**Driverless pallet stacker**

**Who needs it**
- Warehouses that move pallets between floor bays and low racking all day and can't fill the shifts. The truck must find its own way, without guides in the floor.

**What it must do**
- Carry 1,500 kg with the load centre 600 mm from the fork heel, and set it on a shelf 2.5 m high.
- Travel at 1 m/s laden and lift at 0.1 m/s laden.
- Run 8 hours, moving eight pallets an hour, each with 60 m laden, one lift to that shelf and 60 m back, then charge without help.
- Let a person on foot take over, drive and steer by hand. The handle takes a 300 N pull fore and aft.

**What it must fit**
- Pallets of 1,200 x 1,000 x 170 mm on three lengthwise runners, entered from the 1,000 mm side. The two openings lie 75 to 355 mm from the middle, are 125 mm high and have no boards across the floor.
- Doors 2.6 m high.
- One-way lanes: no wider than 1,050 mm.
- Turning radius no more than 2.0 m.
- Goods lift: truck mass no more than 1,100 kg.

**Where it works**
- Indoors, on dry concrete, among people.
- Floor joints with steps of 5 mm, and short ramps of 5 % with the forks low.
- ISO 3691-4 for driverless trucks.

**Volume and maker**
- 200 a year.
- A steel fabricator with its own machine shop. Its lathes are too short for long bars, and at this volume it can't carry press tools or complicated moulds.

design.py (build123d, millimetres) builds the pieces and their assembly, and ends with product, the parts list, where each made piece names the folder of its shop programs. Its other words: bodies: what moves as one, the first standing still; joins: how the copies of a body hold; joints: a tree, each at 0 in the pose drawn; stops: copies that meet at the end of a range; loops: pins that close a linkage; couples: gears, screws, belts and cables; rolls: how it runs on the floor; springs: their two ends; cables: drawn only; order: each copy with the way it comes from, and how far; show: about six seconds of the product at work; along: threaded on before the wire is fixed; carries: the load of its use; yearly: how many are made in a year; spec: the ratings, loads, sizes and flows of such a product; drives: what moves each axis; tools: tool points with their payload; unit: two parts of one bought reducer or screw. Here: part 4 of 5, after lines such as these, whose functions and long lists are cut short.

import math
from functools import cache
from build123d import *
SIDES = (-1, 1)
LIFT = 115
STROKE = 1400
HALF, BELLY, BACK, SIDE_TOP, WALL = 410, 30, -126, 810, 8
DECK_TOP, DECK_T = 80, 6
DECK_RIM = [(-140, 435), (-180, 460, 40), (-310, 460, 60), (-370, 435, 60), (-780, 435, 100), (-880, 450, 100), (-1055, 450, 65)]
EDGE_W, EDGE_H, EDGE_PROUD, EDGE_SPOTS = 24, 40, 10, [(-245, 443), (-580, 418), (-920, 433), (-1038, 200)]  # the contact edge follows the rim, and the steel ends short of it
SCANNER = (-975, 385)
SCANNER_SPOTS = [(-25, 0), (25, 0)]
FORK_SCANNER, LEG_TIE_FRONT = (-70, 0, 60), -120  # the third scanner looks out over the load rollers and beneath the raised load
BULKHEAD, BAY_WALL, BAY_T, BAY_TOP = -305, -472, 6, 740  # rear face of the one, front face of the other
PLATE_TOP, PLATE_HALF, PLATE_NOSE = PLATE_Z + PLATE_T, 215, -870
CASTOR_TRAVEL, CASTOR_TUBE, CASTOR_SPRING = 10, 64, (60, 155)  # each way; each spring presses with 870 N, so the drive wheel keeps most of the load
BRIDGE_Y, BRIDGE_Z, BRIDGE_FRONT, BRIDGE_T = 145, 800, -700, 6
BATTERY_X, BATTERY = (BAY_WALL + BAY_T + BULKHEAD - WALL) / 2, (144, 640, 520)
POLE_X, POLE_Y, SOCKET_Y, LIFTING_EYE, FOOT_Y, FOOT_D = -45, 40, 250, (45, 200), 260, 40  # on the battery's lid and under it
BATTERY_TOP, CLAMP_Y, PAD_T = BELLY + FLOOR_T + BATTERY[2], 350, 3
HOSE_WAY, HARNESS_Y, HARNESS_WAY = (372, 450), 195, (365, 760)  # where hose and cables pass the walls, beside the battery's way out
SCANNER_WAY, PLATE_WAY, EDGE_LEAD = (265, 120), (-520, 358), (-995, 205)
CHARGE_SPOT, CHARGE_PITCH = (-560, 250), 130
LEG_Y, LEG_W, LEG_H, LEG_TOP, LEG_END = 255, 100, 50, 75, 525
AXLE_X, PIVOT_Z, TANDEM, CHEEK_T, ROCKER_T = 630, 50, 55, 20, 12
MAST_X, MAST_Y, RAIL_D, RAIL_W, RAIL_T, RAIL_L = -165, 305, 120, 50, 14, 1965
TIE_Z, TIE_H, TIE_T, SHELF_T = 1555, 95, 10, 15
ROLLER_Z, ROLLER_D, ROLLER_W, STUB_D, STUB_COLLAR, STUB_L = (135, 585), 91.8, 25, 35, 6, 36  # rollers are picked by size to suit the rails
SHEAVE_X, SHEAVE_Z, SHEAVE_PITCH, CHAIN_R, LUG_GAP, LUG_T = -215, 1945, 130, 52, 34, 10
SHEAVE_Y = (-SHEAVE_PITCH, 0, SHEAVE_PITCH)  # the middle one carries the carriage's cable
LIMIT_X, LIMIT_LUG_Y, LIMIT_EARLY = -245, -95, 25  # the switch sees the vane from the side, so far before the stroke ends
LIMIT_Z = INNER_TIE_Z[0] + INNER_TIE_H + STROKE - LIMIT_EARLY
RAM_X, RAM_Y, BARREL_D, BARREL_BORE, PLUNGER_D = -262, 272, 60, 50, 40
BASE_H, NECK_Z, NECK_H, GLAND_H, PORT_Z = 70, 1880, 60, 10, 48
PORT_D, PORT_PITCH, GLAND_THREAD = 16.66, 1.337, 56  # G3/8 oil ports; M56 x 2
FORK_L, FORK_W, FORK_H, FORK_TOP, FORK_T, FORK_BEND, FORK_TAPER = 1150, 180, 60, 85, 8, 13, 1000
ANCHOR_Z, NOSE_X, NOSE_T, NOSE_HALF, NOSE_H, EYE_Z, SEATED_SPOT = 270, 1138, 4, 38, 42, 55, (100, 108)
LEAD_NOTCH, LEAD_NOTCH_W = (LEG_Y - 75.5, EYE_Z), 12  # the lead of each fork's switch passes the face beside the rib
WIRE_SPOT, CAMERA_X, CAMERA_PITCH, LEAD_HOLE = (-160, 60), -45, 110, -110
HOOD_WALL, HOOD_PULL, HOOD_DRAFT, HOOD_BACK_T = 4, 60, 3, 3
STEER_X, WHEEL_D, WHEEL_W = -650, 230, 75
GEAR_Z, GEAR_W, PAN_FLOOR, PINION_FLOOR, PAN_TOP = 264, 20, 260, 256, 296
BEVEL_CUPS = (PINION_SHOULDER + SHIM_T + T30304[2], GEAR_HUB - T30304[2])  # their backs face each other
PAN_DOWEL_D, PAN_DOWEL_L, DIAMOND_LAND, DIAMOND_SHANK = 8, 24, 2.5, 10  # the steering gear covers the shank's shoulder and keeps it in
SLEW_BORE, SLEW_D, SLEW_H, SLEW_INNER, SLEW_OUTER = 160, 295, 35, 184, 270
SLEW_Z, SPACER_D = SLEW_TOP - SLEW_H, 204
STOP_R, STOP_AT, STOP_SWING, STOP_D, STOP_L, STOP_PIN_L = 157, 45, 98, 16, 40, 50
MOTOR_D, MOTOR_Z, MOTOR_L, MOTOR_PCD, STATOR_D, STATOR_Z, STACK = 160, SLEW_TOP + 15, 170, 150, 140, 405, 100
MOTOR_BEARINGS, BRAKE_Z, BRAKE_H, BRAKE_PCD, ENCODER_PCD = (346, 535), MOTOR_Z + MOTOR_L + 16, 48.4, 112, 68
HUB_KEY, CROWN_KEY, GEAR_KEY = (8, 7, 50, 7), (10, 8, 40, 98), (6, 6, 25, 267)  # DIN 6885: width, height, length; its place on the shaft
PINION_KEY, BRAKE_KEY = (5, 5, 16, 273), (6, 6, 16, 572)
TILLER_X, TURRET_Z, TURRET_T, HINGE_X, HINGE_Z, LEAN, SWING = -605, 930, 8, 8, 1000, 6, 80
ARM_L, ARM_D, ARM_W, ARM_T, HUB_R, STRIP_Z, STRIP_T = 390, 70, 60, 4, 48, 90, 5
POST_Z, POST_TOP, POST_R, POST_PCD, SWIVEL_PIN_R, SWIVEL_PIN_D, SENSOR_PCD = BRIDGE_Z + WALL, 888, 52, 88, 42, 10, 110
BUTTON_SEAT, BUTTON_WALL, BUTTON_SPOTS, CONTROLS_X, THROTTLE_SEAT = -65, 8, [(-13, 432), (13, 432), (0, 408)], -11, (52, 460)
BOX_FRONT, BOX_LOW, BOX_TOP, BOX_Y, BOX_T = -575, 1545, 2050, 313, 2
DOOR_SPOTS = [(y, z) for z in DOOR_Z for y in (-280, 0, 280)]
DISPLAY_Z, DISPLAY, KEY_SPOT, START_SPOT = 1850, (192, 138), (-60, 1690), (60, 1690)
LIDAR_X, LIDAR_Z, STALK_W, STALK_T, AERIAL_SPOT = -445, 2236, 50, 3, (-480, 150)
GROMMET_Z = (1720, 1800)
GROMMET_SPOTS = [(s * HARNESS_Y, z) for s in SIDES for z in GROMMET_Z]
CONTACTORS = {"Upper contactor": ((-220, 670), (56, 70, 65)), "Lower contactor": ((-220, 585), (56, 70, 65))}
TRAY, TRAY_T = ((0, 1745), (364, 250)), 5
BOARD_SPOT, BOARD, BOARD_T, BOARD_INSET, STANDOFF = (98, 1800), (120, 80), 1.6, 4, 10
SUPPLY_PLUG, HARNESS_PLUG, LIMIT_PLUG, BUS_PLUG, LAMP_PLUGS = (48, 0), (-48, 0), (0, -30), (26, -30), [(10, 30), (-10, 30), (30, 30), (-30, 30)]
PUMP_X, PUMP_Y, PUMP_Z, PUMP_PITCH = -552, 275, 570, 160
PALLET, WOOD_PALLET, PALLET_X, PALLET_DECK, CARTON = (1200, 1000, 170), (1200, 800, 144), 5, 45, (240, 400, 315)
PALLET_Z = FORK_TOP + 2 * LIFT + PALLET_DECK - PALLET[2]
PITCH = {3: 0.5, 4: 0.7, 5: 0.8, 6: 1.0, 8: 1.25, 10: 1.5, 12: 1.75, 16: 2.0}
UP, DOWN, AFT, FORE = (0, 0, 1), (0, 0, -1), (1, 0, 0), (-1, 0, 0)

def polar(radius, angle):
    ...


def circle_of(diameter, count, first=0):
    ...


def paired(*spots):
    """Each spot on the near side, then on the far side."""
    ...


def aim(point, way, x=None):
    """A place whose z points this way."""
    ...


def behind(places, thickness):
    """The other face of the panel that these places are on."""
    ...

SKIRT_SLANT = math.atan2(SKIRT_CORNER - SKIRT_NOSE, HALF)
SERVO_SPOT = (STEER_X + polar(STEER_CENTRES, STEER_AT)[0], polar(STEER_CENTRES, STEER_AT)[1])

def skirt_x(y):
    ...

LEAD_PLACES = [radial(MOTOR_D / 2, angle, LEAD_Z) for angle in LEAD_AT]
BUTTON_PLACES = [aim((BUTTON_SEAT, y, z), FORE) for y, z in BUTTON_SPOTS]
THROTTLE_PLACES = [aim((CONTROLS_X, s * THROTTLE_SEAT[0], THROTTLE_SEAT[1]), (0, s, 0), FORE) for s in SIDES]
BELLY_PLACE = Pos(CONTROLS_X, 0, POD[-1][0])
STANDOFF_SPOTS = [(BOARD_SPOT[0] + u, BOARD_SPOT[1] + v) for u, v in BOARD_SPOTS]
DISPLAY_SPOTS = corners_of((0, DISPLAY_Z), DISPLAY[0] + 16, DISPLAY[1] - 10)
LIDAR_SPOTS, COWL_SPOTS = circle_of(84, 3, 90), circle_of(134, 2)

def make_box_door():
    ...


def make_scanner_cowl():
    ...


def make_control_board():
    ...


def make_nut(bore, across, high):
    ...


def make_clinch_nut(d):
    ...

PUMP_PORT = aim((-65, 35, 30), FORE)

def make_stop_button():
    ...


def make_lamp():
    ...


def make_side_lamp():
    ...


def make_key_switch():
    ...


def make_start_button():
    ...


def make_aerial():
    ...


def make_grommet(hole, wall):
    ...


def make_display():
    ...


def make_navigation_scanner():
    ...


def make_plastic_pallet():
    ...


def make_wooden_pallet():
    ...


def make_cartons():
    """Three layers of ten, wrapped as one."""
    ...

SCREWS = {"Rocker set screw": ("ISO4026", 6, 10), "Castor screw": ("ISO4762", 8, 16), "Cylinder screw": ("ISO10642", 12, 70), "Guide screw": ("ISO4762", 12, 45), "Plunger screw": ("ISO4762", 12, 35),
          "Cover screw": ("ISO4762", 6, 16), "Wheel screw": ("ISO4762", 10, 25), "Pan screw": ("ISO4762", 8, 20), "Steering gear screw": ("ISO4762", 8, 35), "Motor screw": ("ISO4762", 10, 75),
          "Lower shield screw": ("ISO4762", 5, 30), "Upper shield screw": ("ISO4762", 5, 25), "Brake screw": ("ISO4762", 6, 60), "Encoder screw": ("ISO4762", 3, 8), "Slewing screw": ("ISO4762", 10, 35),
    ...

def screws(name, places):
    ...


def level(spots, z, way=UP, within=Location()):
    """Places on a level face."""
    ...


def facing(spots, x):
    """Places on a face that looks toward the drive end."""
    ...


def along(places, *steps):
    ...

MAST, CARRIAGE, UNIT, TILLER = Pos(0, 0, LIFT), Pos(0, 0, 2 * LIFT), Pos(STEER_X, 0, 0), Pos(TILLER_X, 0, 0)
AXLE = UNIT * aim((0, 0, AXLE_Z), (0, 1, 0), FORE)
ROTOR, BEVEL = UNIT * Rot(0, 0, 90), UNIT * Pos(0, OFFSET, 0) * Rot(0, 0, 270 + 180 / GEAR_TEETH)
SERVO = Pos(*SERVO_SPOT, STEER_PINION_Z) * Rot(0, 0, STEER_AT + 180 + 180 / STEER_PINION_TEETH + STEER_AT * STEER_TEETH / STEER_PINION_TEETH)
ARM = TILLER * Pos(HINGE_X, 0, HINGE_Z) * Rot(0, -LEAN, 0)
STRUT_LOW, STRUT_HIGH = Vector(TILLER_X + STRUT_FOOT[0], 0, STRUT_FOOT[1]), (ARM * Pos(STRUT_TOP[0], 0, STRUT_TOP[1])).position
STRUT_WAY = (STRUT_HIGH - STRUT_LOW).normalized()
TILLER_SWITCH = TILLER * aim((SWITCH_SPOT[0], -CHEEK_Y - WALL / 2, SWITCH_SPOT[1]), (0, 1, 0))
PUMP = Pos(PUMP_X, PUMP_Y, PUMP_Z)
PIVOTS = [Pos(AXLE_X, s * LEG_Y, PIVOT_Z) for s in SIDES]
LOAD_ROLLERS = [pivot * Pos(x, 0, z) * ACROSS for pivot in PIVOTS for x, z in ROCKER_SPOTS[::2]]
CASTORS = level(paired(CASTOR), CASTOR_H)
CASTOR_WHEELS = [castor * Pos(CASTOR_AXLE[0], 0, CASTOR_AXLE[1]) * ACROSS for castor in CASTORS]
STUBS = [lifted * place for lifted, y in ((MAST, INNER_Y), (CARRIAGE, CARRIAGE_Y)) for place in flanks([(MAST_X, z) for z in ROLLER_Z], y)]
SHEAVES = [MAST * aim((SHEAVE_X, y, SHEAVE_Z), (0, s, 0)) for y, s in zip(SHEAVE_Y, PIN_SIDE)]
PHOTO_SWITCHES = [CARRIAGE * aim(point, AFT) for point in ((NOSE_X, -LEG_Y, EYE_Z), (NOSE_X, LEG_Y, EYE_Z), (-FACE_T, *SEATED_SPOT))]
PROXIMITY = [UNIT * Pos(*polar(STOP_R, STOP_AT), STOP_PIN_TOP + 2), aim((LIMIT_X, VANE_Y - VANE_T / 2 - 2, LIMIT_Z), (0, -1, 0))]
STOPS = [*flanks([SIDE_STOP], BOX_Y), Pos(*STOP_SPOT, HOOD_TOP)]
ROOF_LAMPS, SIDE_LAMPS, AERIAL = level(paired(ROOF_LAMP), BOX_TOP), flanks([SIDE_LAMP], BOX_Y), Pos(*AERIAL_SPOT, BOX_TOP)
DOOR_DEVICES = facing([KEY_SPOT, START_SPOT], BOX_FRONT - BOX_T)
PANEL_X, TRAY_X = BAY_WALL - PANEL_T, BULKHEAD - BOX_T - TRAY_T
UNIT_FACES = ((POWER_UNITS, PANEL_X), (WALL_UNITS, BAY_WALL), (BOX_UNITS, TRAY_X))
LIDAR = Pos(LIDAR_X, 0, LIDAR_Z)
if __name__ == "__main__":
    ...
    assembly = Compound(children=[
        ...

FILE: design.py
        aim((TRAY_X - STANDOFF, *BOARD_SPOT), FORE) * make_control_board(),  # Control board-1
        *screws("Board screw", facing(STANDOFF_SPOTS, TRAY_X - STANDOFF - BOARD_T)),  # Board screw
        *[place * make_grommet(22, BOX_T) for place in (*[aim((BULKHEAD, y, z), AFT) for y, z in GROMMET_SPOTS], aim((LIDAR_X, 0, BOX_TOP - BOX_T), DOWN))],  # Grommet
        Pos(BOX_FRONT, 0, 0) * make_box_door(),  # Box door-1
        *screws("Door screw", facing(DOOR_SPOTS, BOX_FRONT - BOX_T)),  # Door screw
        *[place * make_clinch_nut(4) for place in behind(facing(DOOR_SPOTS, BOX_FRONT), BOX_T)],  # Door nut
        aim((BOX_FRONT - BOX_T, 0, DISPLAY_Z), FORE) * make_display(),  # Display-1
        *screws("Display screw", facing(DISPLAY_SPOTS, BOX_FRONT - BOX_T - 6)),  # Display screw
        *[place * make_clinch_nut(4) for place in behind(facing(DISPLAY_SPOTS, BOX_FRONT - BOX_T), BOX_T)],  # Display nut
        DOOR_DEVICES[0] * make_key_switch(),  # Key switch-1
        DOOR_DEVICES[1] * make_start_button(),  # Start button-1
        *[place * make_stop_button() for place in STOPS],  # Stop button
        *[place * make_lamp() for place in ROOF_LAMPS],  # Roof lamp
        *[place * make_side_lamp() for place in SIDE_LAMPS],  # Side lamp
        AERIAL * make_aerial(),  # Aerial-1
        *[place * make_nut(22, 27, 6) for place in (*behind([*DOOR_DEVICES, *STOPS[:2], *ROOF_LAMPS, *SIDE_LAMPS, AERIAL], BOX_T), *behind(STOPS[2:], HOOD_WALL))],  # Panel nut
        LIDAR * make_navigation_scanner(),  # Navigation scanner-1
        *screws("Lidar screw", level(LIDAR_SPOTS, -ARM_T, DOWN, LIDAR)),  # Lidar screw
        LIDAR * make_scanner_cowl(),  # Scanner cowl-1
        *screws("Cowl screw", level(COWL_SPOTS, -ARM_T, DOWN, LIDAR)),  # Cowl screw

        Pos(PALLET_X, 0, PALLET_Z) * make_plastic_pallet(),  # Plastic pallet-1
        Pos(PALLET_X, 0, PALLET_Z + PALLET[2]) * make_wooden_pallet(),  # Wooden pallet-1

        Pos(PALLET_X + PALLET[0] / 2, 0, PALLET_Z + PALLET[2] + WOOD_PALLET[2]) * make_cartons(),  # Cartons-1
    ])

# The product

BLACK, YELLOW, ZINC = "#24272b paint", "#f0bb16 paint", "zinc steel"
S235, S355, DC01, C45, CRMO, MNCR = "mild steel S235", "structural steel S355", "steel DC01", "steel C45", "alloy steel 42CrMo4", "case-hardening steel 16MnCr5"
SHAFTING, IRON, ALU, PET = "hardened shaft steel", "cast iron", "aluminium 6061-T6", "PET"
MADE = [
    (S235, BLACK, "Bulkhead, Battery floor, Battery wall, Battery lug, Drive web, Drive wing, Castor plate, Bridge leg, Near side plate, Far side plate, Skirt, Bumper deck, Side deck, Hood tab, Leg tie, Scanner bracket, Mast pad, Guard post, Box link, "
                  "Limit lug, Limit vane, Fork nose, Switch plate, Battery clamp, Bridge top, Turret base, Turret cheek, Arm side, Arm strip"),
    (S355, BLACK, "Drive plate, Fork, Near leg, Far leg, Leg cheek, Leg gusset, Outer rail, Inner rail, Mast tie, Mast shelf, Inner tie, Head plate, Head cheek, Head beam, Sheave lug, Outer rib, Carriage side, Carriage face, Anchor plate, Roller stub, Cylinder base, Cylinder tube, Cylinder neck"),
    (DC01, YELLOW, "Box side, Box back, Box floor, Box roof, Box door, Hood back"),
    (S235, YELLOW, "Scanner post, Scanner plate"),
    (S355, ZINC, "Rocker"),
    (C45, ZINC, "Sheave, Sheave spacer, Chain anchor, Tiller spindle, Wheel hub, Slewing spacer"),
    (C45, "blackened steel", "Load axle, Sheave pin, Tiller pin, Bevel spacer, Bearing sleeve, Upper shield, Case cover"),
    (CRMO, "steel", "Wheel shaft, Motor shaft"),
    (CRMO, "blackened steel", "Steering gear"),  # quenched and tempered as sold
    (MNCR, "steel", "Drive gear, Motor pinion, Steering pinion"),
    (SHAFTING, "chrome", "Plunger"),
    (IRON, "cast iron", "Cylinder gland, Plunger guide"),
    (IRON, "dark grey paint", "Gear case"),
    (ALU, "aluminium", "Gear pan, Lower shield, Motor housing, Tiller post, Power panel, Box tray"),
    ("ABS", "#f0bb16 plastic", "Hood, Scanner cowl"),
    ("ABS", "#2a2a2d plastic", "Front shell, Back shell, Tiller boot"),
    (PET, "clear", "Mast guard"),
    ("FR4", "green", "Control board"),
]


def thread(d, pitch, a, b, male=False):
    return {"male": male, "d": d, "pitch": pitch, "from": list(a), "to": list(b)}


def nuts_in(d, spots, z0, z1):
    return [thread(d, PITCH[d], (x, y, z0), (x, y, z1)) for x, y in spots]


def stem(d, pitch, z0, z1, male=True):
    return [thread(d, pitch, (0, 0, z0), (0, 0, z1), male)]


def bought(name, finish, material, grams, threads=None, **more):
    return {"bought": name, "finish": finish, "material": material, "grams": grams, **({"threads": threads} if threads else {}), **more}


def device(name, finish, grams):
    return bought(name, finish, "PC", grams, stem(22, 1.5, -14, 0))


def key_name(key):
    return bought(f"parallel key DIN 6885 A {key[0]} x {key[1]} x {key[2]}", "steel", C45, round(key[0] * key[1] * key[2] / 135))


def circlip_name(size, grams):
    return bought(f"shaft circlip DIN 471 {size}", "blackened spring steel", "spring steel", grams)


pieces = {name: {"folder": name.lower().replace(" ", "_"), "material": material, "finish": finish} for material, finish, names in MADE for name in names.split(", ")}
for name, threads in {"Cylinder neck": stem(GLAND_THREAD, 2, NECK_H - 22, NECK_H, False), "Cylinder gland": stem(GLAND_THREAD, 2, NECK_H - 21, NECK_H - 4)}.items():
    pieces[name]["threads"] = threads
pieces |= {name: {"bought": f"{standard} {'' if standard == 'TAPPING' else 'M'}{d}x{length}"} for name, (standard, d, length) in SCREWS.items()}
pieces["Box screw"]["finish"] = ZINC
pieces |= {f"{name} {ring} ring": {"bought": f"BEARING {size}"} for name, size in (("Load bearing", 6204), ("Motor bearing", 6205), ("Tiller bearing", 6005)) for ring in ("inner", "outer")}
pieces |= {name: {"bought": standard} for name, standard in {
    "Anchor nut": "ISO4032 M16", "Anchor lock nut": "ISO4035 M16", "Hub washer": "ISO7089 M20", "Box nut": "ISO4032 M8", "Tray nut": "ISO4032 M4", "Hood washer": "ISO7089 M6", "Gland O-ring": "ORING 46x2", "Cover O-ring": "ORING 147x2.5",
    "Anchor clip": "DIN6799 4", "Swivel stop": "ISO2338 10x24", "Swivel pin": "ISO2338 10x24", "Door nut": "CLINCH M4", "Display nut": "CLINCH M4", "Hood nut": "CLINCH M6"}.items()}
STEEL = "bearing steel 100Cr6"
for name, parts in {
    "double-row ball bearing 3305, 25 x 62 x 25.4, sealed": (("Sheave bearing outer ring", "steel", STEEL, 250), ("Sheave bearing inner ring", "steel", STEEL, 90)),
    "mast roller, ball bearing 35 x 91.8 x 25, sealed": (("Mast roller", "steel", STEEL, 760), ("Mast roller inner ring", "steel", STEEL, 230)),
    "tapered roller bearing 30207, bore 35, outside 72, width 18.25": (("Inner cup", "steel", STEEL, 106), ("Inner cone", "steel", STEEL, 214)),
    "tapered roller bearing 30205, bore 25, outside 52, width 16.25": (("Outer cup", "steel", STEEL, 50), ("Outer cone", "steel", STEEL, 100)),
    "tapered roller bearing 30304, bore 20, outside 52, width 16.25": (("Bevel bearing outer ring", "steel", STEEL, 56), ("Bevel bearing inner ring", "steel", STEEL, 114)),
    "slewing ring, crossed roller bearing 160 x 295 x 35, sealed": (("Slewing outer ring", "steel", STEEL, 6546, nuts_in(10, circle_of(SLEW_OUTER, 8, 22.5), SLEW_H, 0)), ("Slewing inner ring", "steel", STEEL, 4854)),
    "spiral bevel reducer set 6:45": (("Crown wheel", "steel", MNCR, 2250), ("Bevel pinion", "steel", MNCR, 350, stem(16, 2, GEAR_Z + GEAR_W - 1, GEAR_Z + GEAR_W + 10))),
    "polyurethane drive wheel 230 x 75 on an iron rim, 1200 kg": (("Drive rim", "dark grey paint", "cast iron", 4600), ("Drive tyre", "#c8b070 rubber", "polyurethane", 1200)),
    "sprung swivel castor, 115 x 55 polyurethane, 400 kg, travel 20; spring wire 7, outside 46, 8 active coils, free length 112, 51 N/mm": (
        ("Castor top", ZINC, "steel", 2150), ("Castor spring", "blackened spring steel", "spring steel", 370), ("Castor slider", "steel", "steel", 1190), ("Castor fork", ZINC, "steel", 1100), ("Castor wheel", "#d8cfae plastic", "polyurethane on iron", 1300)),
    "frameless permanent-magnet motor 24 V 1.5 kW, 3000 rpm, 4.8 N m, 14 N m peak": (("Stator", "copper", "electrical steel and copper", 7800), ("Rotor", "dark grey steel", "electrical steel and magnets", 3700)),
    "spring-applied brake 16 N m, 24 V 30 W, bore 19, 128 x 48.4": (("Brake body", ZINC, S235, 2344, nuts_in(3, circle_of(ENCODER_PCD, 2), BRAKE_H, BRAKE_H - 8)), ("Brake disc", "black", "steel hub with linings", 255)),
    "safety kit encoder 1024 lines, SIL 2, two separate outputs, 5 V, bore 10": (("Encoder body", "black plastic", "PC", 70), ("Encoder hub", "aluminium", "aluminium", 10)),
    "servo gear motor 24 V 400 W, 45:1 planetary, absolute encoder, 50 N m, 130 N m peak": (("Steering motor", "black paint", "aluminium and steel", 4600), ("Steering motor shaft", "steel", "steel", 300, stem(8, 1.25, 0.5, 18.5, False))),
    "hollow-shaft angle sensor, bore 25, two channels, CANopen, 24 V": (("Angle sensor", "black plastic", "PBT-GF30", 110), ("Angle sensor ring", "steel", "steel", 50)),
    "gas spring with eyes 8/18, stroke 60, length 205, 450 N": (("Gas spring tube", "black paint", "steel", 140), ("Gas spring rod", "chrome", "steel", 65)),  # lowered, 12 N m or more against the arm's 9
}.items():
    pieces |= {part[0]: bought(name, *part[1:]) for part in parts}
pieces |= {
    "Gear nut": bought("all-metal thin lock nut M16", ZINC, "steel", 18, stem(16, 2, 0, 8, False)),
    "Hub nut": bought("all-metal thin lock nut M20 x 1.5", ZINC, "steel", 35, stem(20, 1.5, 0, 10, False)),
    "Bearing spring": bought("wave spring for a 52 mm bearing, free height 3.5, 150 N at 1.5", "steel", "spring steel", 3),
    "Battery pad": bought("self-adhesive rubber strip 40 x 3, 600 long", "black rubber", "rubber EPDM", 85),
    "Throttle ring": bought("push-on retaining ring 12 x 20 x 0.4", "blackened spring steel", "spring steel", 0.6),
    "Belly ring": bought("push-on retaining ring 20 x 28 x 0.4", "blackened spring steel", "spring steel", 0.9),
    "Tiller switch": bought("inductive switch, smooth barrel 6.5 x 18, 24 V", "nickel", "brass", 4),
    **{name: bought(f"hardened dowel pin ISO 8734 {d} m6 x {length}", "steel", STEEL, round(d * d * length / 165))
       for name, d, length in (("Steering pin", STOP_D, STOP_PIN_L), ("Steering stop", STOP_D, STOP_L), ("Strut pin", 8, ARM_W), ("Case dowel", 6, 16), ("Pan dowel", PAN_DOWEL_D, PAN_DOWEL_L), ("Stator pin", 6, 14), ("Sheave dowel", 5, 14))},
    "Diamond pin": bought("hardened diamond locating pin, head 8 g6 x 12, shank 10 m6 x 12", "steel", STEEL, 10),
    "Pivot bush": bought("wrapped bush 20 x 23 x 20, PTFE lined", "bronze", "steel, bronze and PTFE", 15),
    "Tiller bush": bought("wrapped bush 16 x 18 x 8, PTFE lined", "bronze", "steel, bronze and PTFE", 3),
    "Roller shim": bought("support washer DIN 988 20 x 28 x 2", "steel", "spring steel", 5),
    "Crown washer": bought("hardened washer 25.5 x 42 x 2", "steel", "spring steel", 14),  # picked by thickness to set the tapered bearings
    "Crown shim": bought("shim ring DIN 988 35 x 45 x 1", "steel", "spring steel", 5),
    "Pinion shim": bought("shim ring DIN 988 20 x 28 x 1", "steel", "spring steel", 2.4),
    "Box shim": bought("large washer 8.4 x 24 x 2", ZINC, "steel", 6),
    "Pinion washer": bought("large washer 8.4 x 30 x 3", ZINC, "steel", 15),
    "Load roller": bought("polyurethane load roller 80 x 70 on a steel core, seats for 6204, 600 kg", "#c8b070 plastic", "polyurethane on steel", 780),
    "Thrust roller": bought("side thrust roller insert 20 x 14", "steel", STEEL, 33),
    "Rod seal": bought("rod seal 40 x 46 x 7", "blue rubber", "TPU", 3),
    "Wiper": bought("wiper seal 40 x 48 x 5", "blue rubber", "TPU", 3),
    "Shaft seal": bought("shaft seal 35 x 52 x 7", "black rubber", "rubber NBR", 14),
    "Motor seal": bought("shaft seal 22 x 35 x 7", "black rubber", "rubber NBR", 7),
    "Case O-ring": bought("O-ring 110 x 2", "black rubber", "rubber NBR", 1.4),
    "Pan O-ring": bought("O-ring 170 x 2", "black rubber", "rubber NBR", 2.1),
    "Hood cushion": bought("rubber washer 6 x 16 x 3", "black rubber", "rubber EPDM", 1),
    **{name: bought(f"rubber grommet for a {hole} mm hole in {wall} mm", "black rubber", "rubber EPDM", grams)
       for name, hole, wall, grams in (("Grommet", 22, BOX_T, 3), ("Bulkhead grommet", 30, WALL, 5), ("Hose grommet", 30, BAY_T, 5), ("Deck grommet", 12, DECK_T, 1), ("Plate grommet", 40, WALL, 7))},
    "Sheave circlip": circlip_name("25 x 1.2, groove 23.9 x 1.3", 2), "Spindle circlip": circlip_name("25 x 1.2, groove 23.9 x 1.3", 2),
    "Roller circlip": circlip_name("35 x 1.5, groove 33 x 1.6", 4), "Tiller circlip": circlip_name("16 x 1, groove 15.2 x 1.1", 1),
    "Pinion circlip": circlip_name("14 x 1, groove 13.4 x 1.1", 0.6), "Brake circlip": circlip_name("19 x 1.2, groove 18 x 1.3", 1),
    "Anchor pin": bought("hardened anchor pin 5.08 x 21 for leaf chain LL 1044, headed and grooved", "steel", CRMO, 4),
    "Hub key": key_name(HUB_KEY), "Crown key": key_name(CROWN_KEY), "Gear key": key_name(GEAR_KEY), "Pinion key": key_name(PINION_KEY), "Brake key": key_name(BRAKE_KEY),
    "Bleed screw": bought("bleed screw M5 x 6 with a captive seal", ZINC, "steel", 3.5, stem(5, 0.8, -6, 0)),
    "Port plug": bought("screw plug G3/8 with a captive seal", ZINC, "steel", 35, stem(PORT_D, PORT_PITCH, -12, 0)),
    "Hose fitting": bought("hose fitting G3/8 with a captive seal and a hose-burst valve, 250 bar", ZINC, "steel", 70, stem(PORT_D, PORT_PITCH, -12, 0)),
    "Breather": bought("breather plug M10", "brass", "brass", 15, stem(10, 1.5, -10, 0)),
    "Oil plug": bought("screw plug M10 with a captive seal", ZINC, "steel", 14, stem(10, 1.5, -8, 0)),
    "Pump unit": bought("hydraulic power unit 24 V 3 kW, 9 L/min, 160 bar, with a filled 5 L tank, contactor, 175 A fuse, relief, check and proportional lowering valves", "#8d9298 paint", "steel and aluminium", 26000,
                        [thread(PORT_D, PORT_PITCH, PUMP_PORT.position, (PUMP_PORT * Pos(0, 0, -14)).position)]),
    "Battery": bought("lithium iron phosphate battery 24 V 180 Ah, 360 A, 900 A for 1 s, with protection, thermistors, lifting eyes and a fused charge port that only the charger's signal turns on", "#3a4450 paint", "cells in a steel case", 58000),
    "Traction controller": bought("traction motor controller 24 V 200 A with its fuse, CANopen, with a brake output", "#1d3f78 plastic", "aluminium", 1300),
    "Steering drive": bought("servo drive 24 V 50 A with its fuse, CANopen", "black plastic", "aluminium", 350),
    "Main contactor": bought("contactor 24 V 400 A with a mirror contact", "grey plastic", "PBT-GF30 V0", 650),
    "Main fuse": bought("fuse box with a slow 350 A main fuse, a 10 A control fuse and a minus bar", "white plastic", "PBT-GF30 V0", 200),
    "Battery plug": bought("battery connector 350 A, two poles, keyed", "red plastic", "PC", 400),
    "Junction": bought("terminal strip in a cover, 40 poles, 24 V 10 A", "grey plastic", "PA6 V0", 380),
    "Horn": bought("horn 24 V 0.5 A", "black plastic", "steel", 250),
    "Computer": bought("fanless navigation computer 24 V 30 W", "#55595e paint", "aluminium", 1100),
    "Safety controller": bought("safety controller 24 V 5 W, PL d, CANopen, with inputs for three scanners, an 8.2 kohm edge, three stop buttons and an encoder, and six force-guided relay outputs", "yellow plastic", "PA6 V0", 750),
    "Box junction": bought("terminal strip in a cover, 16 poles, 24 V 10 A", "grey plastic", "PA6 V0", 150),
    "Converter": bought("isolated DC converter 24 V to 24 V 200 W with fuse", "aluminium", "aluminium", 400),
    "Network switch": bought("Ethernet switch, five ports, 24 V 3 W, with PoE", "grey plastic", "aluminium", 300),
    "Radio": bought("wireless bridge 24 V 5 W", "blue plastic", "aluminium", 200),
    "Display": bought("touch display 7 inch, 24 V 8 W", "#15181c plastic", "PC and glass", 600),
    "Navigation scanner": bought("navigation laser scanner 360 degrees, 24 V 10 W", "#2b1820 plastic", "PC and aluminium", 800, nuts_in(5, LIDAR_SPOTS, 0, 10)),
    "Safety scanner": bought("safety laser scanner 275 degrees, 24 V 4 W", "#38363a plastic", "PC and aluminium", 670, nuts_in(6, SCANNER_SPOTS, 0, 12)),
    "Contact edge": bought("safety contact edge 24 x 40 on an aluminium rail, 8.2 kohm", "#1c1d20 plastic", "EPDM on aluminium", 1900, nuts_in(6, paired(*EDGE_SPOTS), 0, -12)),
    "Charging plate": bought("charging contact plate, two poles and a pilot contact, 100 A", "copper", "copper on PA6", 520),
    "Height encoder": bought("draw-wire encoder 3 m, CANopen, 24 V", "blue plastic", "aluminium", 700),
    "Wire eye": bought("eye bolt M5", ZINC, "steel", 10, stem(5, 0.8, -10, 0)),
    "Pallet camera": bought("3D pallet camera, PoE 10 W, with three 24 V sensor ports", "#44484d paint", "aluminium", 500),
    "Photo switch": bought("photoelectric switch M18, 24 V", "nickel", "brass", 55, stem(18, 1, -45, 0)),
    "Photo switch nut": bought("sensor nut M18 x 1", "nickel", "brass", 8, stem(18, 1, 0, 4, False)),
    "Proximity switch": bought("inductive switch M12, range 4 mm, 24 V", "nickel", "brass", 30, stem(12, 1, 0, 60)),
    "Proximity nut": bought("sensor nut M12 x 1", "nickel", "brass", 4, stem(12, 1, 0, 4, False)),
    "Standoff": bought("hexagon standoff M3 x 10, male and female", "brass", "brass", 2, [*stem(3, 0.5, 1 - TRAY_T, 0), *stem(3, 0.5, STANDOFF, 3, False)]),
    "Stop button": device("emergency stop mushroom with two NC contacts in its 22 mm barrel", "#a01818 plastic", 50),
    "Roof lamp": device("LED beacon 24 V 3 W, 22 mm mount", "white plastic", 90),
    "Side lamp": device("LED indicator lamp 24 V 2 W, 22 mm mount", "white plastic", 50),
    "Key switch": device("key switch 22 mm, 24 V 10 A", "chrome", 60),
    "Start button": device("push button 22 mm, 1 NO", "green plastic", 35),
    "Aerial": device("dome aerial 2.4 and 5 GHz, 22 mm mount", "black plastic", 60),
    "Panel nut": bought("panel nut M22 x 1.5", "grey plastic", "PA6", 3, stem(22, 1.5, 0, 6, False)),
    "Tiller button": bought("push button 16 mm, 1 NO", "grey plastic", "PC", 8, stem(16, 1, -16, 0)),
    "Button nut": bought("panel nut M16 x 1", "nickel", "brass", 3, stem(16, 1, 0, 3, False)),
    "Throttle": bought("thumb throttle with Hall sensor, 5 V, push fit", "#9a7420 plastic", "PA6", 25),
    "Belly switch": bought("belly reversing switch, 2 contacts, with a CAN node for the tiller's controls, push fit", "#4a2622 plastic", "PA6", 60),
    "Plastic pallet": bought("plastic pallet 1200 x 1000, three runners", "#e6cb14 plastic", "HDPE", 18000, prop=True),
    "Wooden pallet": bought("EPAL pallet 1200 x 800", "#dcc8a0 paint", "pine", 24000, prop=True),
    "Cartons": bought("thirty cartons in stretch wrap", "#bdab90 paint", "card", 300000, prop=True),
}


def one(names, *numbers):
    """The copies with these numbers, or the first, of each piece named."""
    return [f"{name}-{k}" for name in names.split(", ") for k in numbers or (1,)]


def first(names, count):
    return one(names, *range(1, count + 1))


def joined(kind, *lists):
    """Joins between the copies of two lists, in step; a list of one serves all."""
    count = max(map(len, lists))
    return [[a, b, kind] for a, b in zip(*[l if len(l) == count else [c for c in l for _ in range(count // len(l))] for l in lists])]


PAIR = (1, 2)
LEGS, SIDE_PLATES = one("Near leg, Far leg"), one("Near side plate, Far side plate")
bodies = {
    "frame": one("Bulkhead"),
    "mast": [*first("Inner rail, Inner tie, Head cheek, Plunger, Plunger guide, Guide screw, Plunger screw, Vane screw", 2), *one("Head plate, Head beam, Limit vane"), *first("Sheave lug, Sheave spacer", 6),
             *first("Sheave bearing inner ring, Sheave pin, Sheave dowel, Sheave circlip", 3), *first("Roller stub, Mast roller inner ring, Roller circlip, Thrust roller", 4)],
    "carriage": [*first("Fork, Fork nose, Outer rib, Carriage side, Camera screw", 2), *one("Carriage face, Switch plate, Anchor plate, Pallet camera, Wire eye, Plastic pallet, Wooden pallet, Cartons"), *first("Photo switch, Photo switch nut", 3),
                 *one("Roller stub, Mast roller inner ring, Roller circlip, Thrust roller", 5, 6, 7, 8), *one("Chain anchor, Anchor pin, Anchor clip, Anchor nut, Anchor lock nut", 3, 4)],
    "drive unit": [*one("Gear case, Shaft seal, Inner cup, Outer cup, Case cover, Cover O-ring, Bearing sleeve, Case dowel, Case O-ring, Gear pan, Pan dowel, Diamond pin, Pan O-ring, Breather, Steering gear, Steering pin, Slewing spacer, Slewing inner ring"),
                   *one("Lower shield, Motor seal, Motor housing, Upper shield, Bearing spring, Stator, Stator pin, Brake body, Encoder body"),
                   *first("Cover screw, Steering gear screw", 6), *first("Pan screw, Lower shield screw, Upper shield screw", 4), *first("Motor screw", 8), *first("Brake screw", 3), *first("Bevel bearing outer ring, Motor bearing outer ring, Encoder screw, Oil plug", 2)],
    "drive wheel": [*one("Wheel shaft, Inner cone, Outer cone, Crown shim, Crown key, Crown wheel, Crown washer, Hub key, Wheel hub, Hub washer, Hub nut, Drive rim, Drive tyre"), *first("Wheel screw", 5)],
    "bevel shaft": [*one("Bevel pinion, Pinion shim, Bevel spacer, Gear key, Drive gear, Gear nut"), *first("Bevel bearing inner ring", 2)],
    "rotor": [*one("Motor shaft, Rotor, Pinion key, Motor pinion, Pinion circlip, Brake key, Brake disc, Brake circlip, Encoder hub"), *first("Motor bearing inner ring", 2)],
    "steering pinion": one("Steering motor shaft, Steering pinion, Pinion washer, Pinion screw"),
    "turret": [*one("Tiller spindle, Spindle circlip, Swivel pin, Angle sensor ring, Turret base, Strut pin, Tiller switch"), *first("Tiller bearing inner ring, Turret cheek, Turret screw, Tiller bush, Tiller boot", 2), *first("Boot screw", 4)],
    "tiller": [*first("Arm side, Arm strip, Throttle, Throttle ring", 2), *one("Tiller pin, Tiller circlip, Front shell, Back shell, Belly switch, Belly ring"), *one("Strut pin", 2), *first("Head screw", 8), *first("Grip screw", 4), *first("Tiller button, Button nut", 3)],
    "spring rod": one("Gas spring rod"), "spring tube": one("Gas spring tube"),
    **{f"sheave {k}": one("Sheave, Sheave bearing outer ring", k) for k in (1, 2, 3)},
    **{f"mast roller {k}": one("Mast roller", k) for k in range(1, 9)},
    **{f"rocker {k}": [*one("Rocker", 2 * k - 1, 2 * k), *one("Load axle", *range(3 * k - 2, 3 * k + 1)), *one("Rocker set screw", *range(6 * k - 5, 6 * k + 1)), *one("Load bearing inner ring, Roller shim", *range(4 * k - 3, 4 * k + 1))] for k in PAIR},
    **{f"load roller {k}": [*one("Load roller", k), *one("Load bearing outer ring", 2 * k - 1, 2 * k)] for k in range(1, 5)},
    **{f"castor slider {k}": one("Castor slider", k) for k in PAIR},
    **{f"castor {k}": one("Castor fork", k) for k in PAIR},
    **{f"castor wheel {k}": one("Castor wheel", k) for k in PAIR},
}

joins = [
    *[j for a, b in [
        (one("Bulkhead"), one("Battery floor, Leg tie") + LEGS + SIDE_PLATES + first("Battery lug, Side deck, Guard post", 2)),
        (one("Battery wall"), one("Battery floor, Drive plate") + SIDE_PLATES + first("Battery lug, Drive web, Drive wing, Bridge leg", 2)),
        (one("Drive plate"), first("Drive web, Drive wing, Bridge leg", 2)), (first("Drive web", 2), first("Castor plate", 2)), (one("Skirt"), SIDE_PLATES + first("Drive web, Bumper deck", 2)),
        *[(SIDE_PLATES, first(name, 2)) for name in ("Drive wing", "Castor plate", "Bumper deck", "Side deck", "Hood tab", "Outer rail")],
        (LEGS, first("Leg cheek", 4)), (LEGS, first("Outer rail", 2)), (LEGS, first("Mast pad", 2)), (one("Leg tie"), one("Scanner bracket") + LEGS), (LEGS, first("Leg gusset", 2)), (first("Outer rail", 2), first("Leg gusset", 2)),
        (one("Mast tie"), one("Mast shelf") + first("Outer rail, Guard post, Box link", 2)), (one("Mast shelf"), one("Limit lug")),
        (first("Cylinder tube", 2), first("Cylinder base", 2)), (first("Cylinder tube", 2), first("Cylinder neck", 2)),
        (one("Head plate"), one("Head beam") + first("Inner rail, Head cheek", 2) + first("Sheave lug", 6)), (one("Head beam"), first("Head cheek", 2)),
        (first("Inner rail", 2), first("Inner tie", 2) * 2), (first("Inner rail, Carriage side", 2), first("Roller stub", 8)),
        (one("Carriage face"), one("Anchor plate, Switch plate") + first("Fork, Outer rib, Carriage side", 2)), (one("Anchor plate"), first("Carriage side", 2)),
        *[(first("Fork", 2), first(name, 2)) for name in ("Fork nose", "Outer rib", "Carriage side")],
        (one("Turret base"), first("Turret cheek", 2)), (first("Arm side", 2), first("Arm strip", 2) * 2),
        (first("Box side", 2), one("Box back, Box floor, Box roof") * 2), (one("Box back"), one("Box floor, Box roof")), (one("Scanner post"), one("Box roof, Scanner plate")),
    ] for j in joined("weld", a, b)],
    # The encoder's hub and the angle sensor's ring are light fits that their own set screws hold
    *[j for a, b in [
        (first("Leg cheek", 4), first("Pivot bush", 4)), (first("Load roller", 4), first("Load bearing outer ring", 8)), (first("Cylinder gland", 2), first("Wiper", 2)),
        (first("Sheave", 3), first("Sheave bearing outer ring", 3)), (first("Sheave pin", 3), first("Sheave dowel", 3)),
        (first("Roller stub", 8), first("Thrust roller", 8)),
        (one("Gear case"), one("Shaft seal, Inner cup, Bearing sleeve, Case dowel")), (one("Bearing sleeve"), first("Bevel bearing outer ring", 2)), (one("Case cover"), one("Outer cup")), (one("Wheel shaft"), one("Inner cone, Outer cone, Crown key, Hub key")),
        (one("Bevel pinion"), one("Gear key") + first("Bevel bearing inner ring", 2)), (one("Steering gear"), one("Steering pin")), (one("Drive plate"), first("Steering stop", 2)), (one("Motor housing"), one("Stator, Stator pin")),
        (one("Gear pan"), one("Case dowel, Pan dowel, Diamond pin")), (one("Steering gear"), one("Pan dowel")), (one("Lower shield"), one("Motor seal")),
        (one("Motor shaft"), one("Rotor, Pinion key, Motor pinion, Brake key, Brake disc, Encoder hub") + first("Motor bearing inner ring", 2)), (one("Lower shield"), one("Motor bearing outer ring")),
        (one("Tiller post"), first("Tiller bearing outer ring, Swivel stop", 2)), (one("Tiller spindle"), one("Swivel pin, Angle sensor ring") + first("Tiller bearing inner ring", 2)),
        (first("Turret cheek", 2), first("Tiller bush", 2)), (one("Strut pin"), first("Turret cheek", 2)), (one("Strut pin", 2), first("Arm side", 2)), (one("Tiller pin"), first("Arm side", 2)),
        (one("Back shell"), one("Belly switch") + first("Throttle", 2)), (one("Belly switch") + first("Throttle", 2), one("Belly ring") + first("Throttle ring", 2)),
        (one("Box floor, Box roof"), first("Door nut", 6)), (one("Box door"), first("Display nut", 4)), (one("Hood back"), first("Hood nut", 2)),
    ] for j in joined("press", a, b)],
    *joined("snap", first("Roller stub", 8) + first("Sheave pin", 3) + one("Tiller spindle, Tiller pin"), first("Roller circlip", 8) + first("Sheave circlip", 3) + one("Spindle circlip, Tiller circlip")),
    *joined("snap", one("Motor shaft"), one("Pinion circlip, Brake circlip")), *joined("snap", first("Anchor pin", 4), first("Anchor clip", 4)),
    *joined("glue", one("Battery clamp, Turret cheek"), one("Battery pad, Tiller switch")),
    *joined("rests", one("Plastic pallet"), first("Fork", 2)), *joined("rests", one("Wooden pallet, Cartons"), one("Plastic pallet, Wooden pallet")),
]

Y = (0, 1, 0)


def hinge(name, on, moves, place, axis, **more):
    return {"name": name, "type": "hinge", "on": on, "moves": moves, "at": list(place.position), "axis": list(axis), **more}


TRAVEL = [-LIFT, STROKE - LIFT]
ROCKING = round(math.degrees(3 / TANDEM), 1)
joints = [
    hinge("steering", "frame", "drive unit", UNIT * Pos(0, 0, SLEW_Z), UP, range=[-90, 90]),
    hinge("traction", "drive unit", "drive wheel", AXLE, Y),
    hinge("bevel shaft", "drive unit", "bevel shaft", BEVEL * Pos(0, 0, BEVEL_CUPS[1]), UP),
    hinge("rotor", "drive unit", "rotor", ROTOR * Pos(0, 0, STATOR_Z), UP),
    hinge("steering pinion", "frame", "steering pinion", SERVO, UP),
    {"name": "mast", "type": "slide", "on": "frame", "moves": "mast", "at": [RAM_X, RAM_Y, NECK_Z], "axis": list(UP), "range": TRAVEL},
    {"name": "carriage", "type": "slide", "on": "mast", "moves": "carriage", "at": [MAST_X, 0, ANCHOR_Z + 2 * LIFT], "axis": list(UP), "range": TRAVEL},
    hinge("tiller swivel", "frame", "turret", TILLER * Pos(0, 0, POST_TOP), UP, range=[-90, 90], holds_by="hand"),
    hinge("tiller", "turret", "tiller", ARM, (0, -1, 0), range=[0, SWING], holds_by="hand"),
    hinge("spring foot", "turret", "spring rod", Pos(STRUT_LOW), Y),
    {"name": "spring stroke", "type": "slide", "on": "spring rod", "moves": "spring tube", "at": list(STRUT_LOW + STRUT_WAY * 90), "axis": list(STRUT_WAY), "range": [-45, 5]},
    *[hinge(f"sheave {k}", "mast", f"sheave {k}", place, Y) for k, place in enumerate(SHEAVES, 1)],
    *[hinge(f"mast roller {k}", "mast" if k < 5 else "carriage", f"mast roller {k}", place, Y) for k, place in enumerate(along(STUBS, STUB_COLLAR + ROLLER_W / 2), 1)],
    *[hinge(f"rocker {k}", "frame", f"rocker {k}", place, Y, range=[-ROCKING, ROCKING], holds_by="load") for k, place in enumerate(PIVOTS, 1)],
    *[hinge(f"load roller {k}", f"rocker {(k + 1) // 2}", f"load roller {k}", place, Y) for k, place in enumerate(LOAD_ROLLERS, 1)],
    *[{"name": f"castor travel {k}", "type": "slide", "on": "frame", "moves": f"castor slider {k}", "at": list(place.position), "axis": list(UP), "range": [-CASTOR_TRAVEL, CASTOR_TRAVEL]}
      for k, place in enumerate(along(CASTORS, 30), 1)],  # a castor drops only where the floor falls away
    *[hinge(f"castor {k}", f"castor slider {k}", f"castor {k}", place, UP) for k, place in enumerate(along(CASTORS, -23), 1)],
    *[hinge(f"castor wheel {k}", f"castor {k}", f"castor wheel {k}", place, Y) for k, place in enumerate(CASTOR_WHEELS, 1)],
]

# Chains, hoses and cables


def run(d, finish, *way):
    """A line through corners, each rounded to over three diameters; a body's name stands before its corners."""
    corners = [(next((b for b in way[k::-1] if isinstance(b, str)), "frame"), Vector(point)) for k, point in enumerate(way) if not isinstance(point, str)]
    legs = [(b - a).normalized() for (_, a), (_, b) in zip(corners, corners[1:])]
    through = [(*corners[0], legs[0])]
    for (body, point), before, after in zip(corners[1:], legs, legs[1:]):
        reach = (3 * d + 1) * math.tan(math.radians(before.get_angle(after)) / 2)
        through += [(body, point - before * reach, before), (body, point + after * reach, after)]
    return {"d": d, "finish": finish, "through": [[body, list(point), list(heading)] for body, point, heading in (*through, (*corners[-1], legs[-1]))]}


def terminal(name, u=0, out=25):
    """From a place on a unit's row of terminals to a corner in front of it."""
    x, ((y, z), (width, height, depth)) = next((x, units[name]) for units, x in UNIT_FACES if name in units)
    y, z = (y + u, z) if width > height else (y, z + u)
    return [(x - depth - 8, y, z), (x - depth - 8 - out, y, z)]


def into(*words):
    return terminal(*words)[::-1]


def back_of(place, length=40, out=25):
    """From the back of a device to a corner behind it."""
    return [point.position for point in along([place], -length, -length - out)]


def board_plug(spot, out=110):
    return [(TRAY_X - STANDOFF - BOARD_T - reach, BOARD_SPOT[0] - spot[0], BOARD_SPOT[1] + spot[1]) for reach in (0, out)]


def over_sheave(y):
    """The points of a chain or cable that lie on a sheave."""
    return [["mast", [SHEAVE_X + polar(CHAIN_R, a)[0], y, SHEAVE_Z + LIFT + polar(CHAIN_R, a)[1]], [polar(1, a - 90)[0], 0, polar(1, a - 90)[1]]] for a in range(180, -1, -45)]


def reeved(up, y, down):
    return {**up, "through": [*up["through"], *over_sheave(y), *down["through"]]}


def to_junction(k):
    """In through the window of the far bridge leg, and down to a terminal of the junction."""
    return [(-640, 190, 735 - 6 * k), (-560, 125, 735 - 6 * k), *into("Junction", 80 - 15 * k, 40)]


def to_safety(s, k):
    """In through the window of a bridge leg, and down to a terminal of the safety controller; from the far side it passes under the battery plug."""
    u, z = 88 - 12 * k, 715 - 7 * k
    return [(-640, s * 190, z), (-575, s * 125, z), *([(-545, 60, 640 - 7 * k), (-545, -30, 640 - 7 * k), (-565, -55, 535 + u)] if s > 0 else []), *into("Safety controller", u, 40)]


def down_the_mast(s, x, z):
    """From a grommet of the box down through the shelf; x and z set cables side by side."""
    y = s * HARNESS_Y
    return [(-370, y, LOW_WAY + 0.7 * x), (RAM_X + x, y, LOW_WAY + 0.7 * x), (RAM_X + x, y, 900), *past_the_battery(s, x, z)]


def past_the_battery(s, x, z):
    """Behind the cylinder, through the bulkhead and over the well's end, clear of the battery's way out."""
    (y, high), gap = HARNESS_WAY, (BULKHEAD + RAM_X - BARREL_D / 2) / 2
    return [(gap, s * HARNESS_Y, z), (gap, s * y, z), (-250, s * (y + x), high), (BAY_WALL - 12, s * (y + x), high)]


def to_steering_axis(k, start=None):
    """From the traction controller through the near window, then down beside the steering axis, where the leads twist."""
    x, z = -595 - 11 * k, 738 - 2 * k
    u, v = polar(14, 200 + 55 * k)
    return [*(start or [*terminal("Traction controller", 20 - 20 * k, 54 + 11 * k), (x, -195, z)]), (x, -110, z), "drive unit", (STEER_X + u, v, z + 8), (STEER_X + u, v, 690)]


def to_stator(place):
    """Out over the brake, down the motor and in through its housing."""
    outside, inside = (point.position for point in along([UNIT * place], 28, -15))
    return [(outside.X, outside.Y, 640), outside, inside]


def through_skirt(s, z):
    hole, way = Vector(skirt_x(SCANNER_WAY[0]), s * SCANNER_WAY[0], z), Vector(-math.cos(SKIRT_SLANT), s * math.sin(SKIRT_SLANT))
    return [hole + way * 30, hole - way * 50, (-800, s * 290, z + 130), (-750, s * 290, z + 420)]


def on_arm(x, z):
    return (ARM * Pos(x, 0, z)).position


def on_pump(x, y, z):
    return (PUMP * Pos(x, y, z)).position


RED, DARK, GREY, ORANGE, HOSE = "red rubber", "black rubber", "grey plastic", "orange plastic", "black rubber"
FIXED_X, HANGING_X, SHELF_Z, DECK_Z, FORK_LEAD = SHEAVE_X - CHAIN_R, SHEAVE_X + CHAIN_R, TIE_Z + TIE_H, ANCHOR_Z + 2 * LIFT, (LEAD_NOTCH[0], LEAD_NOTCH[1] + 2 * LIFT)
PORT_END, PORT_LEVEL, LOW_WAY, HIGH_WAY = BARREL_D / 2 + 27, LEG_TOP + PORT_Z, GROMMET_Z[0], GROMMET_Z[1]
ENCODER_TOP = BRAKE_Z + BRAKE_H + 26

# Supply rails
#   24 V power, 335 A at most, since traction is held to 130 A while the pump runs: battery, 360 A > battery plug 350 A > main fuse 350 A, slow > two contactors of 400 A in series, 70 mm2 > traction controller and pump, 35 mm2, and steering drive, each with its fuse.
#   24 V charging, 100 A: charging plate > two leads of 35 mm2 and the pilot lead > the battery's socket.
#   24 V control, 7 A: control fuse 10 A > supply lead > box junction > key switch > converter, 8 A > computer, network switch, radio, display, navigation scanner, control board, box junction, a lead each.
#     Control board > far harness > junction > horn and sensors. Box junction > safety lead > safety controller > scanners and coils. Network switch, by PoE over the middle sheave > camera > fork and load switches.
# Loads
#   Traction motor, 150 A peak: controller, three leads of 16 mm2. Its brake, 1.25 A: the controller's brake output, by way of the safety controller. Its encoder: the controller's input.
#   Steering motor, 45 A peak, with its encoder: steering drive, one hybrid cable. Home and limit switches: control board, through the junction and a grommet.
#   Pump motor, 160 A: its own contactor. That contactor's coil and the horn: the control board's outputs, through the junction. The board's valve output goes from the junction by the link to the safety controller.
#   Tiller controls, angle sensor, height encoder, both drives, safety controller: CAN, through the junction.
# Safety controller
#   Inputs, a lead each: three scanners, contact edge, the hood's stop button, tiller switch, the encoder's second output; by the safety lead, the box's two stop buttons and the start button.
#   Outputs: each contactor's coil, read back by its mirror contact; either cuts all three motors.
#     Two contacts in series in the brake's lead, so that it falls in although the coasting motor still feeds its controller; two in the lowering valve's lead, so that a stop holds the forks too.
#   It holds the truck to 0.3 m/s forks first, until the third scanner is shown to see far enough there (ISO 3691-4). A cleared field lets it drive on; after a stop button or the edge it waits for the start button.
cables = [
    *[reeved(run(12, "blackened steel", (FIXED_X, y, SHELF_Z + 60), (FIXED_X, y, SHELF_Z + 100)), y, run(12, "blackened steel", "carriage", (HANGING_X, y, DECK_Z + 100), (HANGING_X, y, DECK_Z + 60)))
      for y in SHEAVE_Y[::2]],
    run(1, "steel", (*WIRE_SPOT, BELLY + WALL + 92), "carriage", (*WIRE_SPOT, DECK_Z - SHELF_T - 12)),  # the height encoder's wire
    run(13, HOSE, on_pump(-95, 35, 30), on_pump(-145, 35, 30), (PUMP_X - 145, *HOSE_WAY), (RAM_X, *HOSE_WAY), (RAM_X, HOSE_WAY[0], PORT_LEVEL), (RAM_X, RAM_Y + PORT_END, PORT_LEVEL)),
    run(13, HOSE, (RAM_X, RAM_Y - PORT_END, PORT_LEVEL), (RAM_X, PORT_END - RAM_Y, PORT_LEVEL)),

    *[run(15, finish, (BATTERY_X + POLE_X, s * POLE_Y, BATTERY_TOP + 20), (BATTERY_X + POLE_X, s * POLE_Y, 770), (-562, u - 10, 770), *into("Battery plug", u, 48)) for s, u, finish in ((-1, 12, RED), (1, 36, DARK))],
    run(15, RED, *terminal("Battery plug", -36, 50), (-590, -130, 700), (-620, -215, 725), *into("Main fuse", 30, 100)),
    run(15, RED, *terminal("Main fuse", -30, 85), *into("Upper contactor", -24, 50)),
    run(15, RED, *terminal("Upper contactor", 24, 75), *into("Lower contactor", -24, 75)),
    run(11, RED, *terminal("Lower contactor", 24, 105), *into("Traction controller", 50, 115)),
    run(11, DARK, *terminal("Battery plug", -12, 66), (-580, -178, 660), *into("Traction controller", 70, 40)),
    run(11, RED, *terminal("Lower contactor", 24, 48), (-610, -185, 680), (-585, -100, 655), (-585, 170, 655), on_pump(-140, -85, 150), on_pump(-140, 12, 150), on_pump(-92, 12, 150)),
    run(11, DARK, *terminal("Battery plug", -12, 66), (-580, 185, 690), on_pump(-140, -85, 175), on_pump(-140, -12, 175), on_pump(-92, -12, 175)),
    *[run(d, finish, (CHARGE_SPOT[0] + u, HALF, CHARGE_SPOT[1] + v), (CHARGE_SPOT[0] + u, 353 + v, CHARGE_SPOT[1] + v), (PLATE_WAY[0] + u, 353 + v, 305), (PLATE_WAY[0] + u, 353 + v, 780 + v),
          (BATTERY_X + POLE_X + u, SOCKET_Y + v, 780 + v), (BATTERY_X + POLE_X + u, SOCKET_Y + v, BATTERY_TOP + 20)) for d, finish, u, v in ((11, RED, -6, 0), (11, DARK, 6, 0), (4, GREY, 0, 9))],
    run(8, DARK, *terminal("Lower contactor", 24, 28), *into("Steering drive", 28, 58)),
    run(8, DARK, *terminal("Traction controller", 70, 30), *into("Steering drive", 14, 50)),
    run(5, DARK, *terminal("Main fuse", -15, 40), *into("Steering drive", 14, 35)),
    run(9, ORANGE, *terminal("Steering drive", -28, 160), (*SERVO_SPOT, PLATE_TOP + 285), (*SERVO_SPOT, PLATE_TOP + 230)),
    *[run(8, ORANGE, *to_steering_axis(k), *to_stator(place)) for k, place in enumerate(LEAD_PLACES)],
    run(5, GREY, *to_steering_axis(3)[:3], (-628, -125, 732), (-580, -120, 580), *into("Safety controller", 28)),  # the brake output
    run(5, GREY, *to_steering_axis(3, [*terminal("Safety controller", 16, 20), (-580, -70, 560)]), (STEER_X + 45, 0, 655), (STEER_X + 45, 0, BRAKE_Z + BRAKE_H)),  # the brake's lead
    run(5, GREY, *to_steering_axis(4)[:-1], (STEER_X + polar(14, 60)[0], polar(14, 60)[1], ENCODER_TOP)),

    run(7, GREY, *terminal("Box junction", 35, 105), (-454, -HARNESS_Y - 20, LOW_WAY + 25), *down_the_mast(-1, 6, 600), (-560, -365, HARNESS_WAY[1]), *into("Main fuse", 0, 42)),
    run(9, GREY, *terminal("Box junction", 22, 135), (-484, -HARNESS_Y - 20, LOW_WAY + 25), *down_the_mast(-1, -4, 620), (-535, -300, HARNESS_WAY[1]), (-535, -185, 738), (-570, -100, 738), *into("Safety controller", -36, 42)),
    *[run(5, GREY, *terminal(name, 0, 22), (-570, -180, 655 + 6 * k), (-555, -120, 655 + 6 * k), *into("Safety controller", -48 - 12 * k, 22)) for k, name in enumerate(CONTACTORS)],
    run(5, GREY, *to_steering_axis(5, terminal("Safety controller", -72, 48))[:-1], (STEER_X + polar(14, 115)[0], polar(14, 115)[1], ENCODER_TOP)),
    run(7, GREY, *terminal("Safety controller", -84, 25), (-550, 20, 490), *into("Junction", -88, 30)),  # the link
    run(10, GREY, *board_plug(HARNESS_PLUG, 100), (-423, HARNESS_Y, LOW_WAY), *down_the_mast(1, -4, 620)[1:], (BAY_WALL - 12, 215, HARNESS_WAY[1]), (-535, 175, 725), (-550, 110, 715), *into("Junction", -20, 45)),
    run(5, GREY, *terminal("Junction", -50, 45), (-548, -60, 648), (-545, -120, 672), (-590, -185, 672), *into("Steering drive", 0, 69)),
    run(5, GREY, *terminal("Steering drive", -12, 40), *into("Traction controller", -74, 20)),
    run(5, GREY, *terminal("Junction", -80), *into("Horn")),
    run(5, GREY, (PROXIMITY[0] * Pos(0, 0, 70)).position, (PROXIMITY[0] * Pos(0, 0, 160)).position, *into("Junction", -97, 20)[1:]),

    run(5, GREY, (PROXIMITY[1] * Pos(0, 0, 70)).position, (LIMIT_X, -HARNESS_Y - 8, LIMIT_Z), (RAM_X, -HARNESS_Y - 9, LIMIT_Z + 45), (RAM_X, -HARNESS_Y - 9, SHELF_Z + 20), (LIMIT_X + 10, -HARNESS_Y, LOW_WAY), (LIMIT_X + 10, -HARNESS_Y, HIGH_WAY),
        (-400, -HARNESS_Y, HIGH_WAY), (-432, -100, 1860), *board_plug(LIMIT_PLUG)[::-1]),
    run(6, GREY, (WIRE_SPOT[0] - 38, WIRE_SPOT[1], 78), (-285, WIRE_SPOT[1], 78), (-285, WIRE_SPOT[1], 600), *past_the_battery(1, 5, 600)[:-1], (BAY_WALL - 14, HARNESS_WAY[0] + 5, HARNESS_WAY[1]), (BAY_WALL - 14, 215, 745), (-530, 175, 705), (-535, 110, 700),
        *into("Junction", 5)),
    run(5, GREY, (TILLER_X + 36, 0, BRIDGE_Z - 12), (TILLER_X + 70, 0, BRIDGE_Z - 12), (TILLER_X + 70, 110, BRIDGE_Z - 20), *into("Junction", -8)),
    run(6, DARK, "tiller", *back_of(ARM * BELLY_PLACE, 25, 100), on_arm(18, 280), on_arm(18, 50), "turret", (TILLER_X + 30, 0, HINGE_Z - 8), (TILLER_X, 0, TURRET_Z + 32), "frame", (TILLER_X, 0, 750), *into("Junction", -35, 60)),
    run(2.5, GREY, "turret", *back_of(TILLER_SWITCH, -18, -11), (TILLER_X + 4, 4, TURRET_Z + 22), "frame", (TILLER_X + 4, 4, 745), *into("Safety controller", -24, 55)),
    *[run(2, DARK, "tiller", *back_of(ARM * place, 18, 26), (ARM * BELLY_PLACE * Pos(0, y / 3, -25)).position) for place, (y, _) in zip(BUTTON_PLACES, BUTTON_SPOTS)],
    *[run(2, DARK, "tiller", *back_of(ARM * place, 16, 16), (ARM * BELLY_PLACE * Pos(0, s * 8, -25)).position) for place, s in zip(THROTTLE_PLACES, SIDES)],
    run(5, GREY, *back_of(STOPS[2], 40, 130), *to_safety(-1, 0)),
    *[run(6, DARK, (SCANNER[0], s * (SCANNER[1] - 45), DECK_TOP + 15), (SCANNER[0], s * (SCANNER[1] - 75), DECK_TOP + 15), *through_skirt(s, SCANNER_WAY[1] + 4), *to_safety(s, k)) for s, k in ((-1, 1), (1, 2))],
    run(4, DARK, (DECK_RIM[-1][0] + EDGE_W, EDGE_LEAD[1], 50), (*EDGE_LEAD, 50), (*EDGE_LEAD, SCANNER_WAY[1] - 5), *through_skirt(1, SCANNER_WAY[1] - 5), *to_safety(1, 3)),
    run(5, GREY, on_pump(-115, -8, 30), on_pump(-165, -8, 30), *to_safety(1, 4)),  # the lowering valve's lead
    run(6, DARK, (FORK_SCANNER[0] - 45, FORK_SCANNER[1], FORK_SCANNER[2] + 15), (-285, FORK_SCANNER[1], FORK_SCANNER[2] + 15), (-285, FORK_SCANNER[1], 560), *past_the_battery(-1, 0, 560)[:2],
        (-240, -HARNESS_WAY[0] - 1, HARNESS_WAY[1] + 7), (BAY_WALL - 12, -HARNESS_WAY[0] - 1, HARNESS_WAY[1] + 7), (-518, -300, 772), (-520, -195, 722), (-540, -130, 680), (-566, -130, 570),
        *into("Safety controller", 4, 31)),  # the third scanner's lead
    run(5, GREY, on_pump(-72, -25, 140), on_pump(-72, -50, 140), *to_junction(0)[1:]),

    reeved(run(8, DARK, *terminal("Network switch", 30, 60), (-449, HARNESS_Y, HIGH_WAY), (RAM_X + 20, HARNESS_Y, HIGH_WAY), (RAM_X, HARNESS_Y + 6.5, SHELF_Z + 30), (RAM_X, HARNESS_Y + 6.5, SHELF_Z - 40), (RAM_X + 16, 170, TIE_Z + 5),
               (FIXED_X, 0, TIE_Z + 5), (FIXED_X, 0, SHELF_Z + 40)), 0, run(8, DARK, "carriage", (HANGING_X, 0, DECK_Z + 100), (HANGING_X, 0, DECK_Z + 48), (CAMERA_X - 25, 0, DECK_Z + 48))),
    *[run(5, GREY, "carriage", (CAMERA_X - 25, s * 6, DECK_Z + 25), (LEAD_HOLE, s * 6, DECK_Z + 25), (LEAD_HOLE, s * 6, DECK_Z - 60), (-60, s * FORK_LEAD[0], FORK_LEAD[1]), (FORK_TAPER - 20, s * FORK_LEAD[0], FORK_LEAD[1]),
          *back_of(switch, 45, 60)[::-1]) for s, switch in zip(SIDES, PHOTO_SWITCHES)],
    run(5, GREY, "carriage", (CAMERA_X - 25, 0, DECK_Z + 35), (LEAD_HOLE - 5, 0, DECK_Z + 35), (LEAD_HOLE - 5, 0, DECK_Z - 70), *back_of(PHOTO_SWITCHES[2], 45, 40)[::-1]),

    *[run(5, GREY, *terminal("Converter", u, 90), *end) for u, end in (
        (-32, back_of(DOOR_DEVICES[0])[::-1]), (-23, into("Box junction", 10, 60)), (-14, into("Network switch", -30, 55)), (-5, into("Radio", 0, 80)), (4, into("Computer", -60, 75)), (13, board_plug(SUPPLY_PLUG)[::-1]),
        (22, [(BOX_FRONT + out, -30, DISPLAY_Z) for out in (60, 30)]), (31, back_of(LIDAR * Pos(0, -4, 0), 0, 260)[::-1]))],
    *[run(5, GREY, *terminal("Box junction", u, 90), *back_of(place)[::-1]) for u, place in ((-35, STOPS[0]), (-25, STOPS[1]), (-15, DOOR_DEVICES[1]), (-3, DOOR_DEVICES[0]))],
    *[run(5, GREY, *board_plug(spot), *back_of(place)[::-1]) for spot, place in zip(LAMP_PLUGS, (*ROOF_LAMPS, *SIDE_LAMPS))],
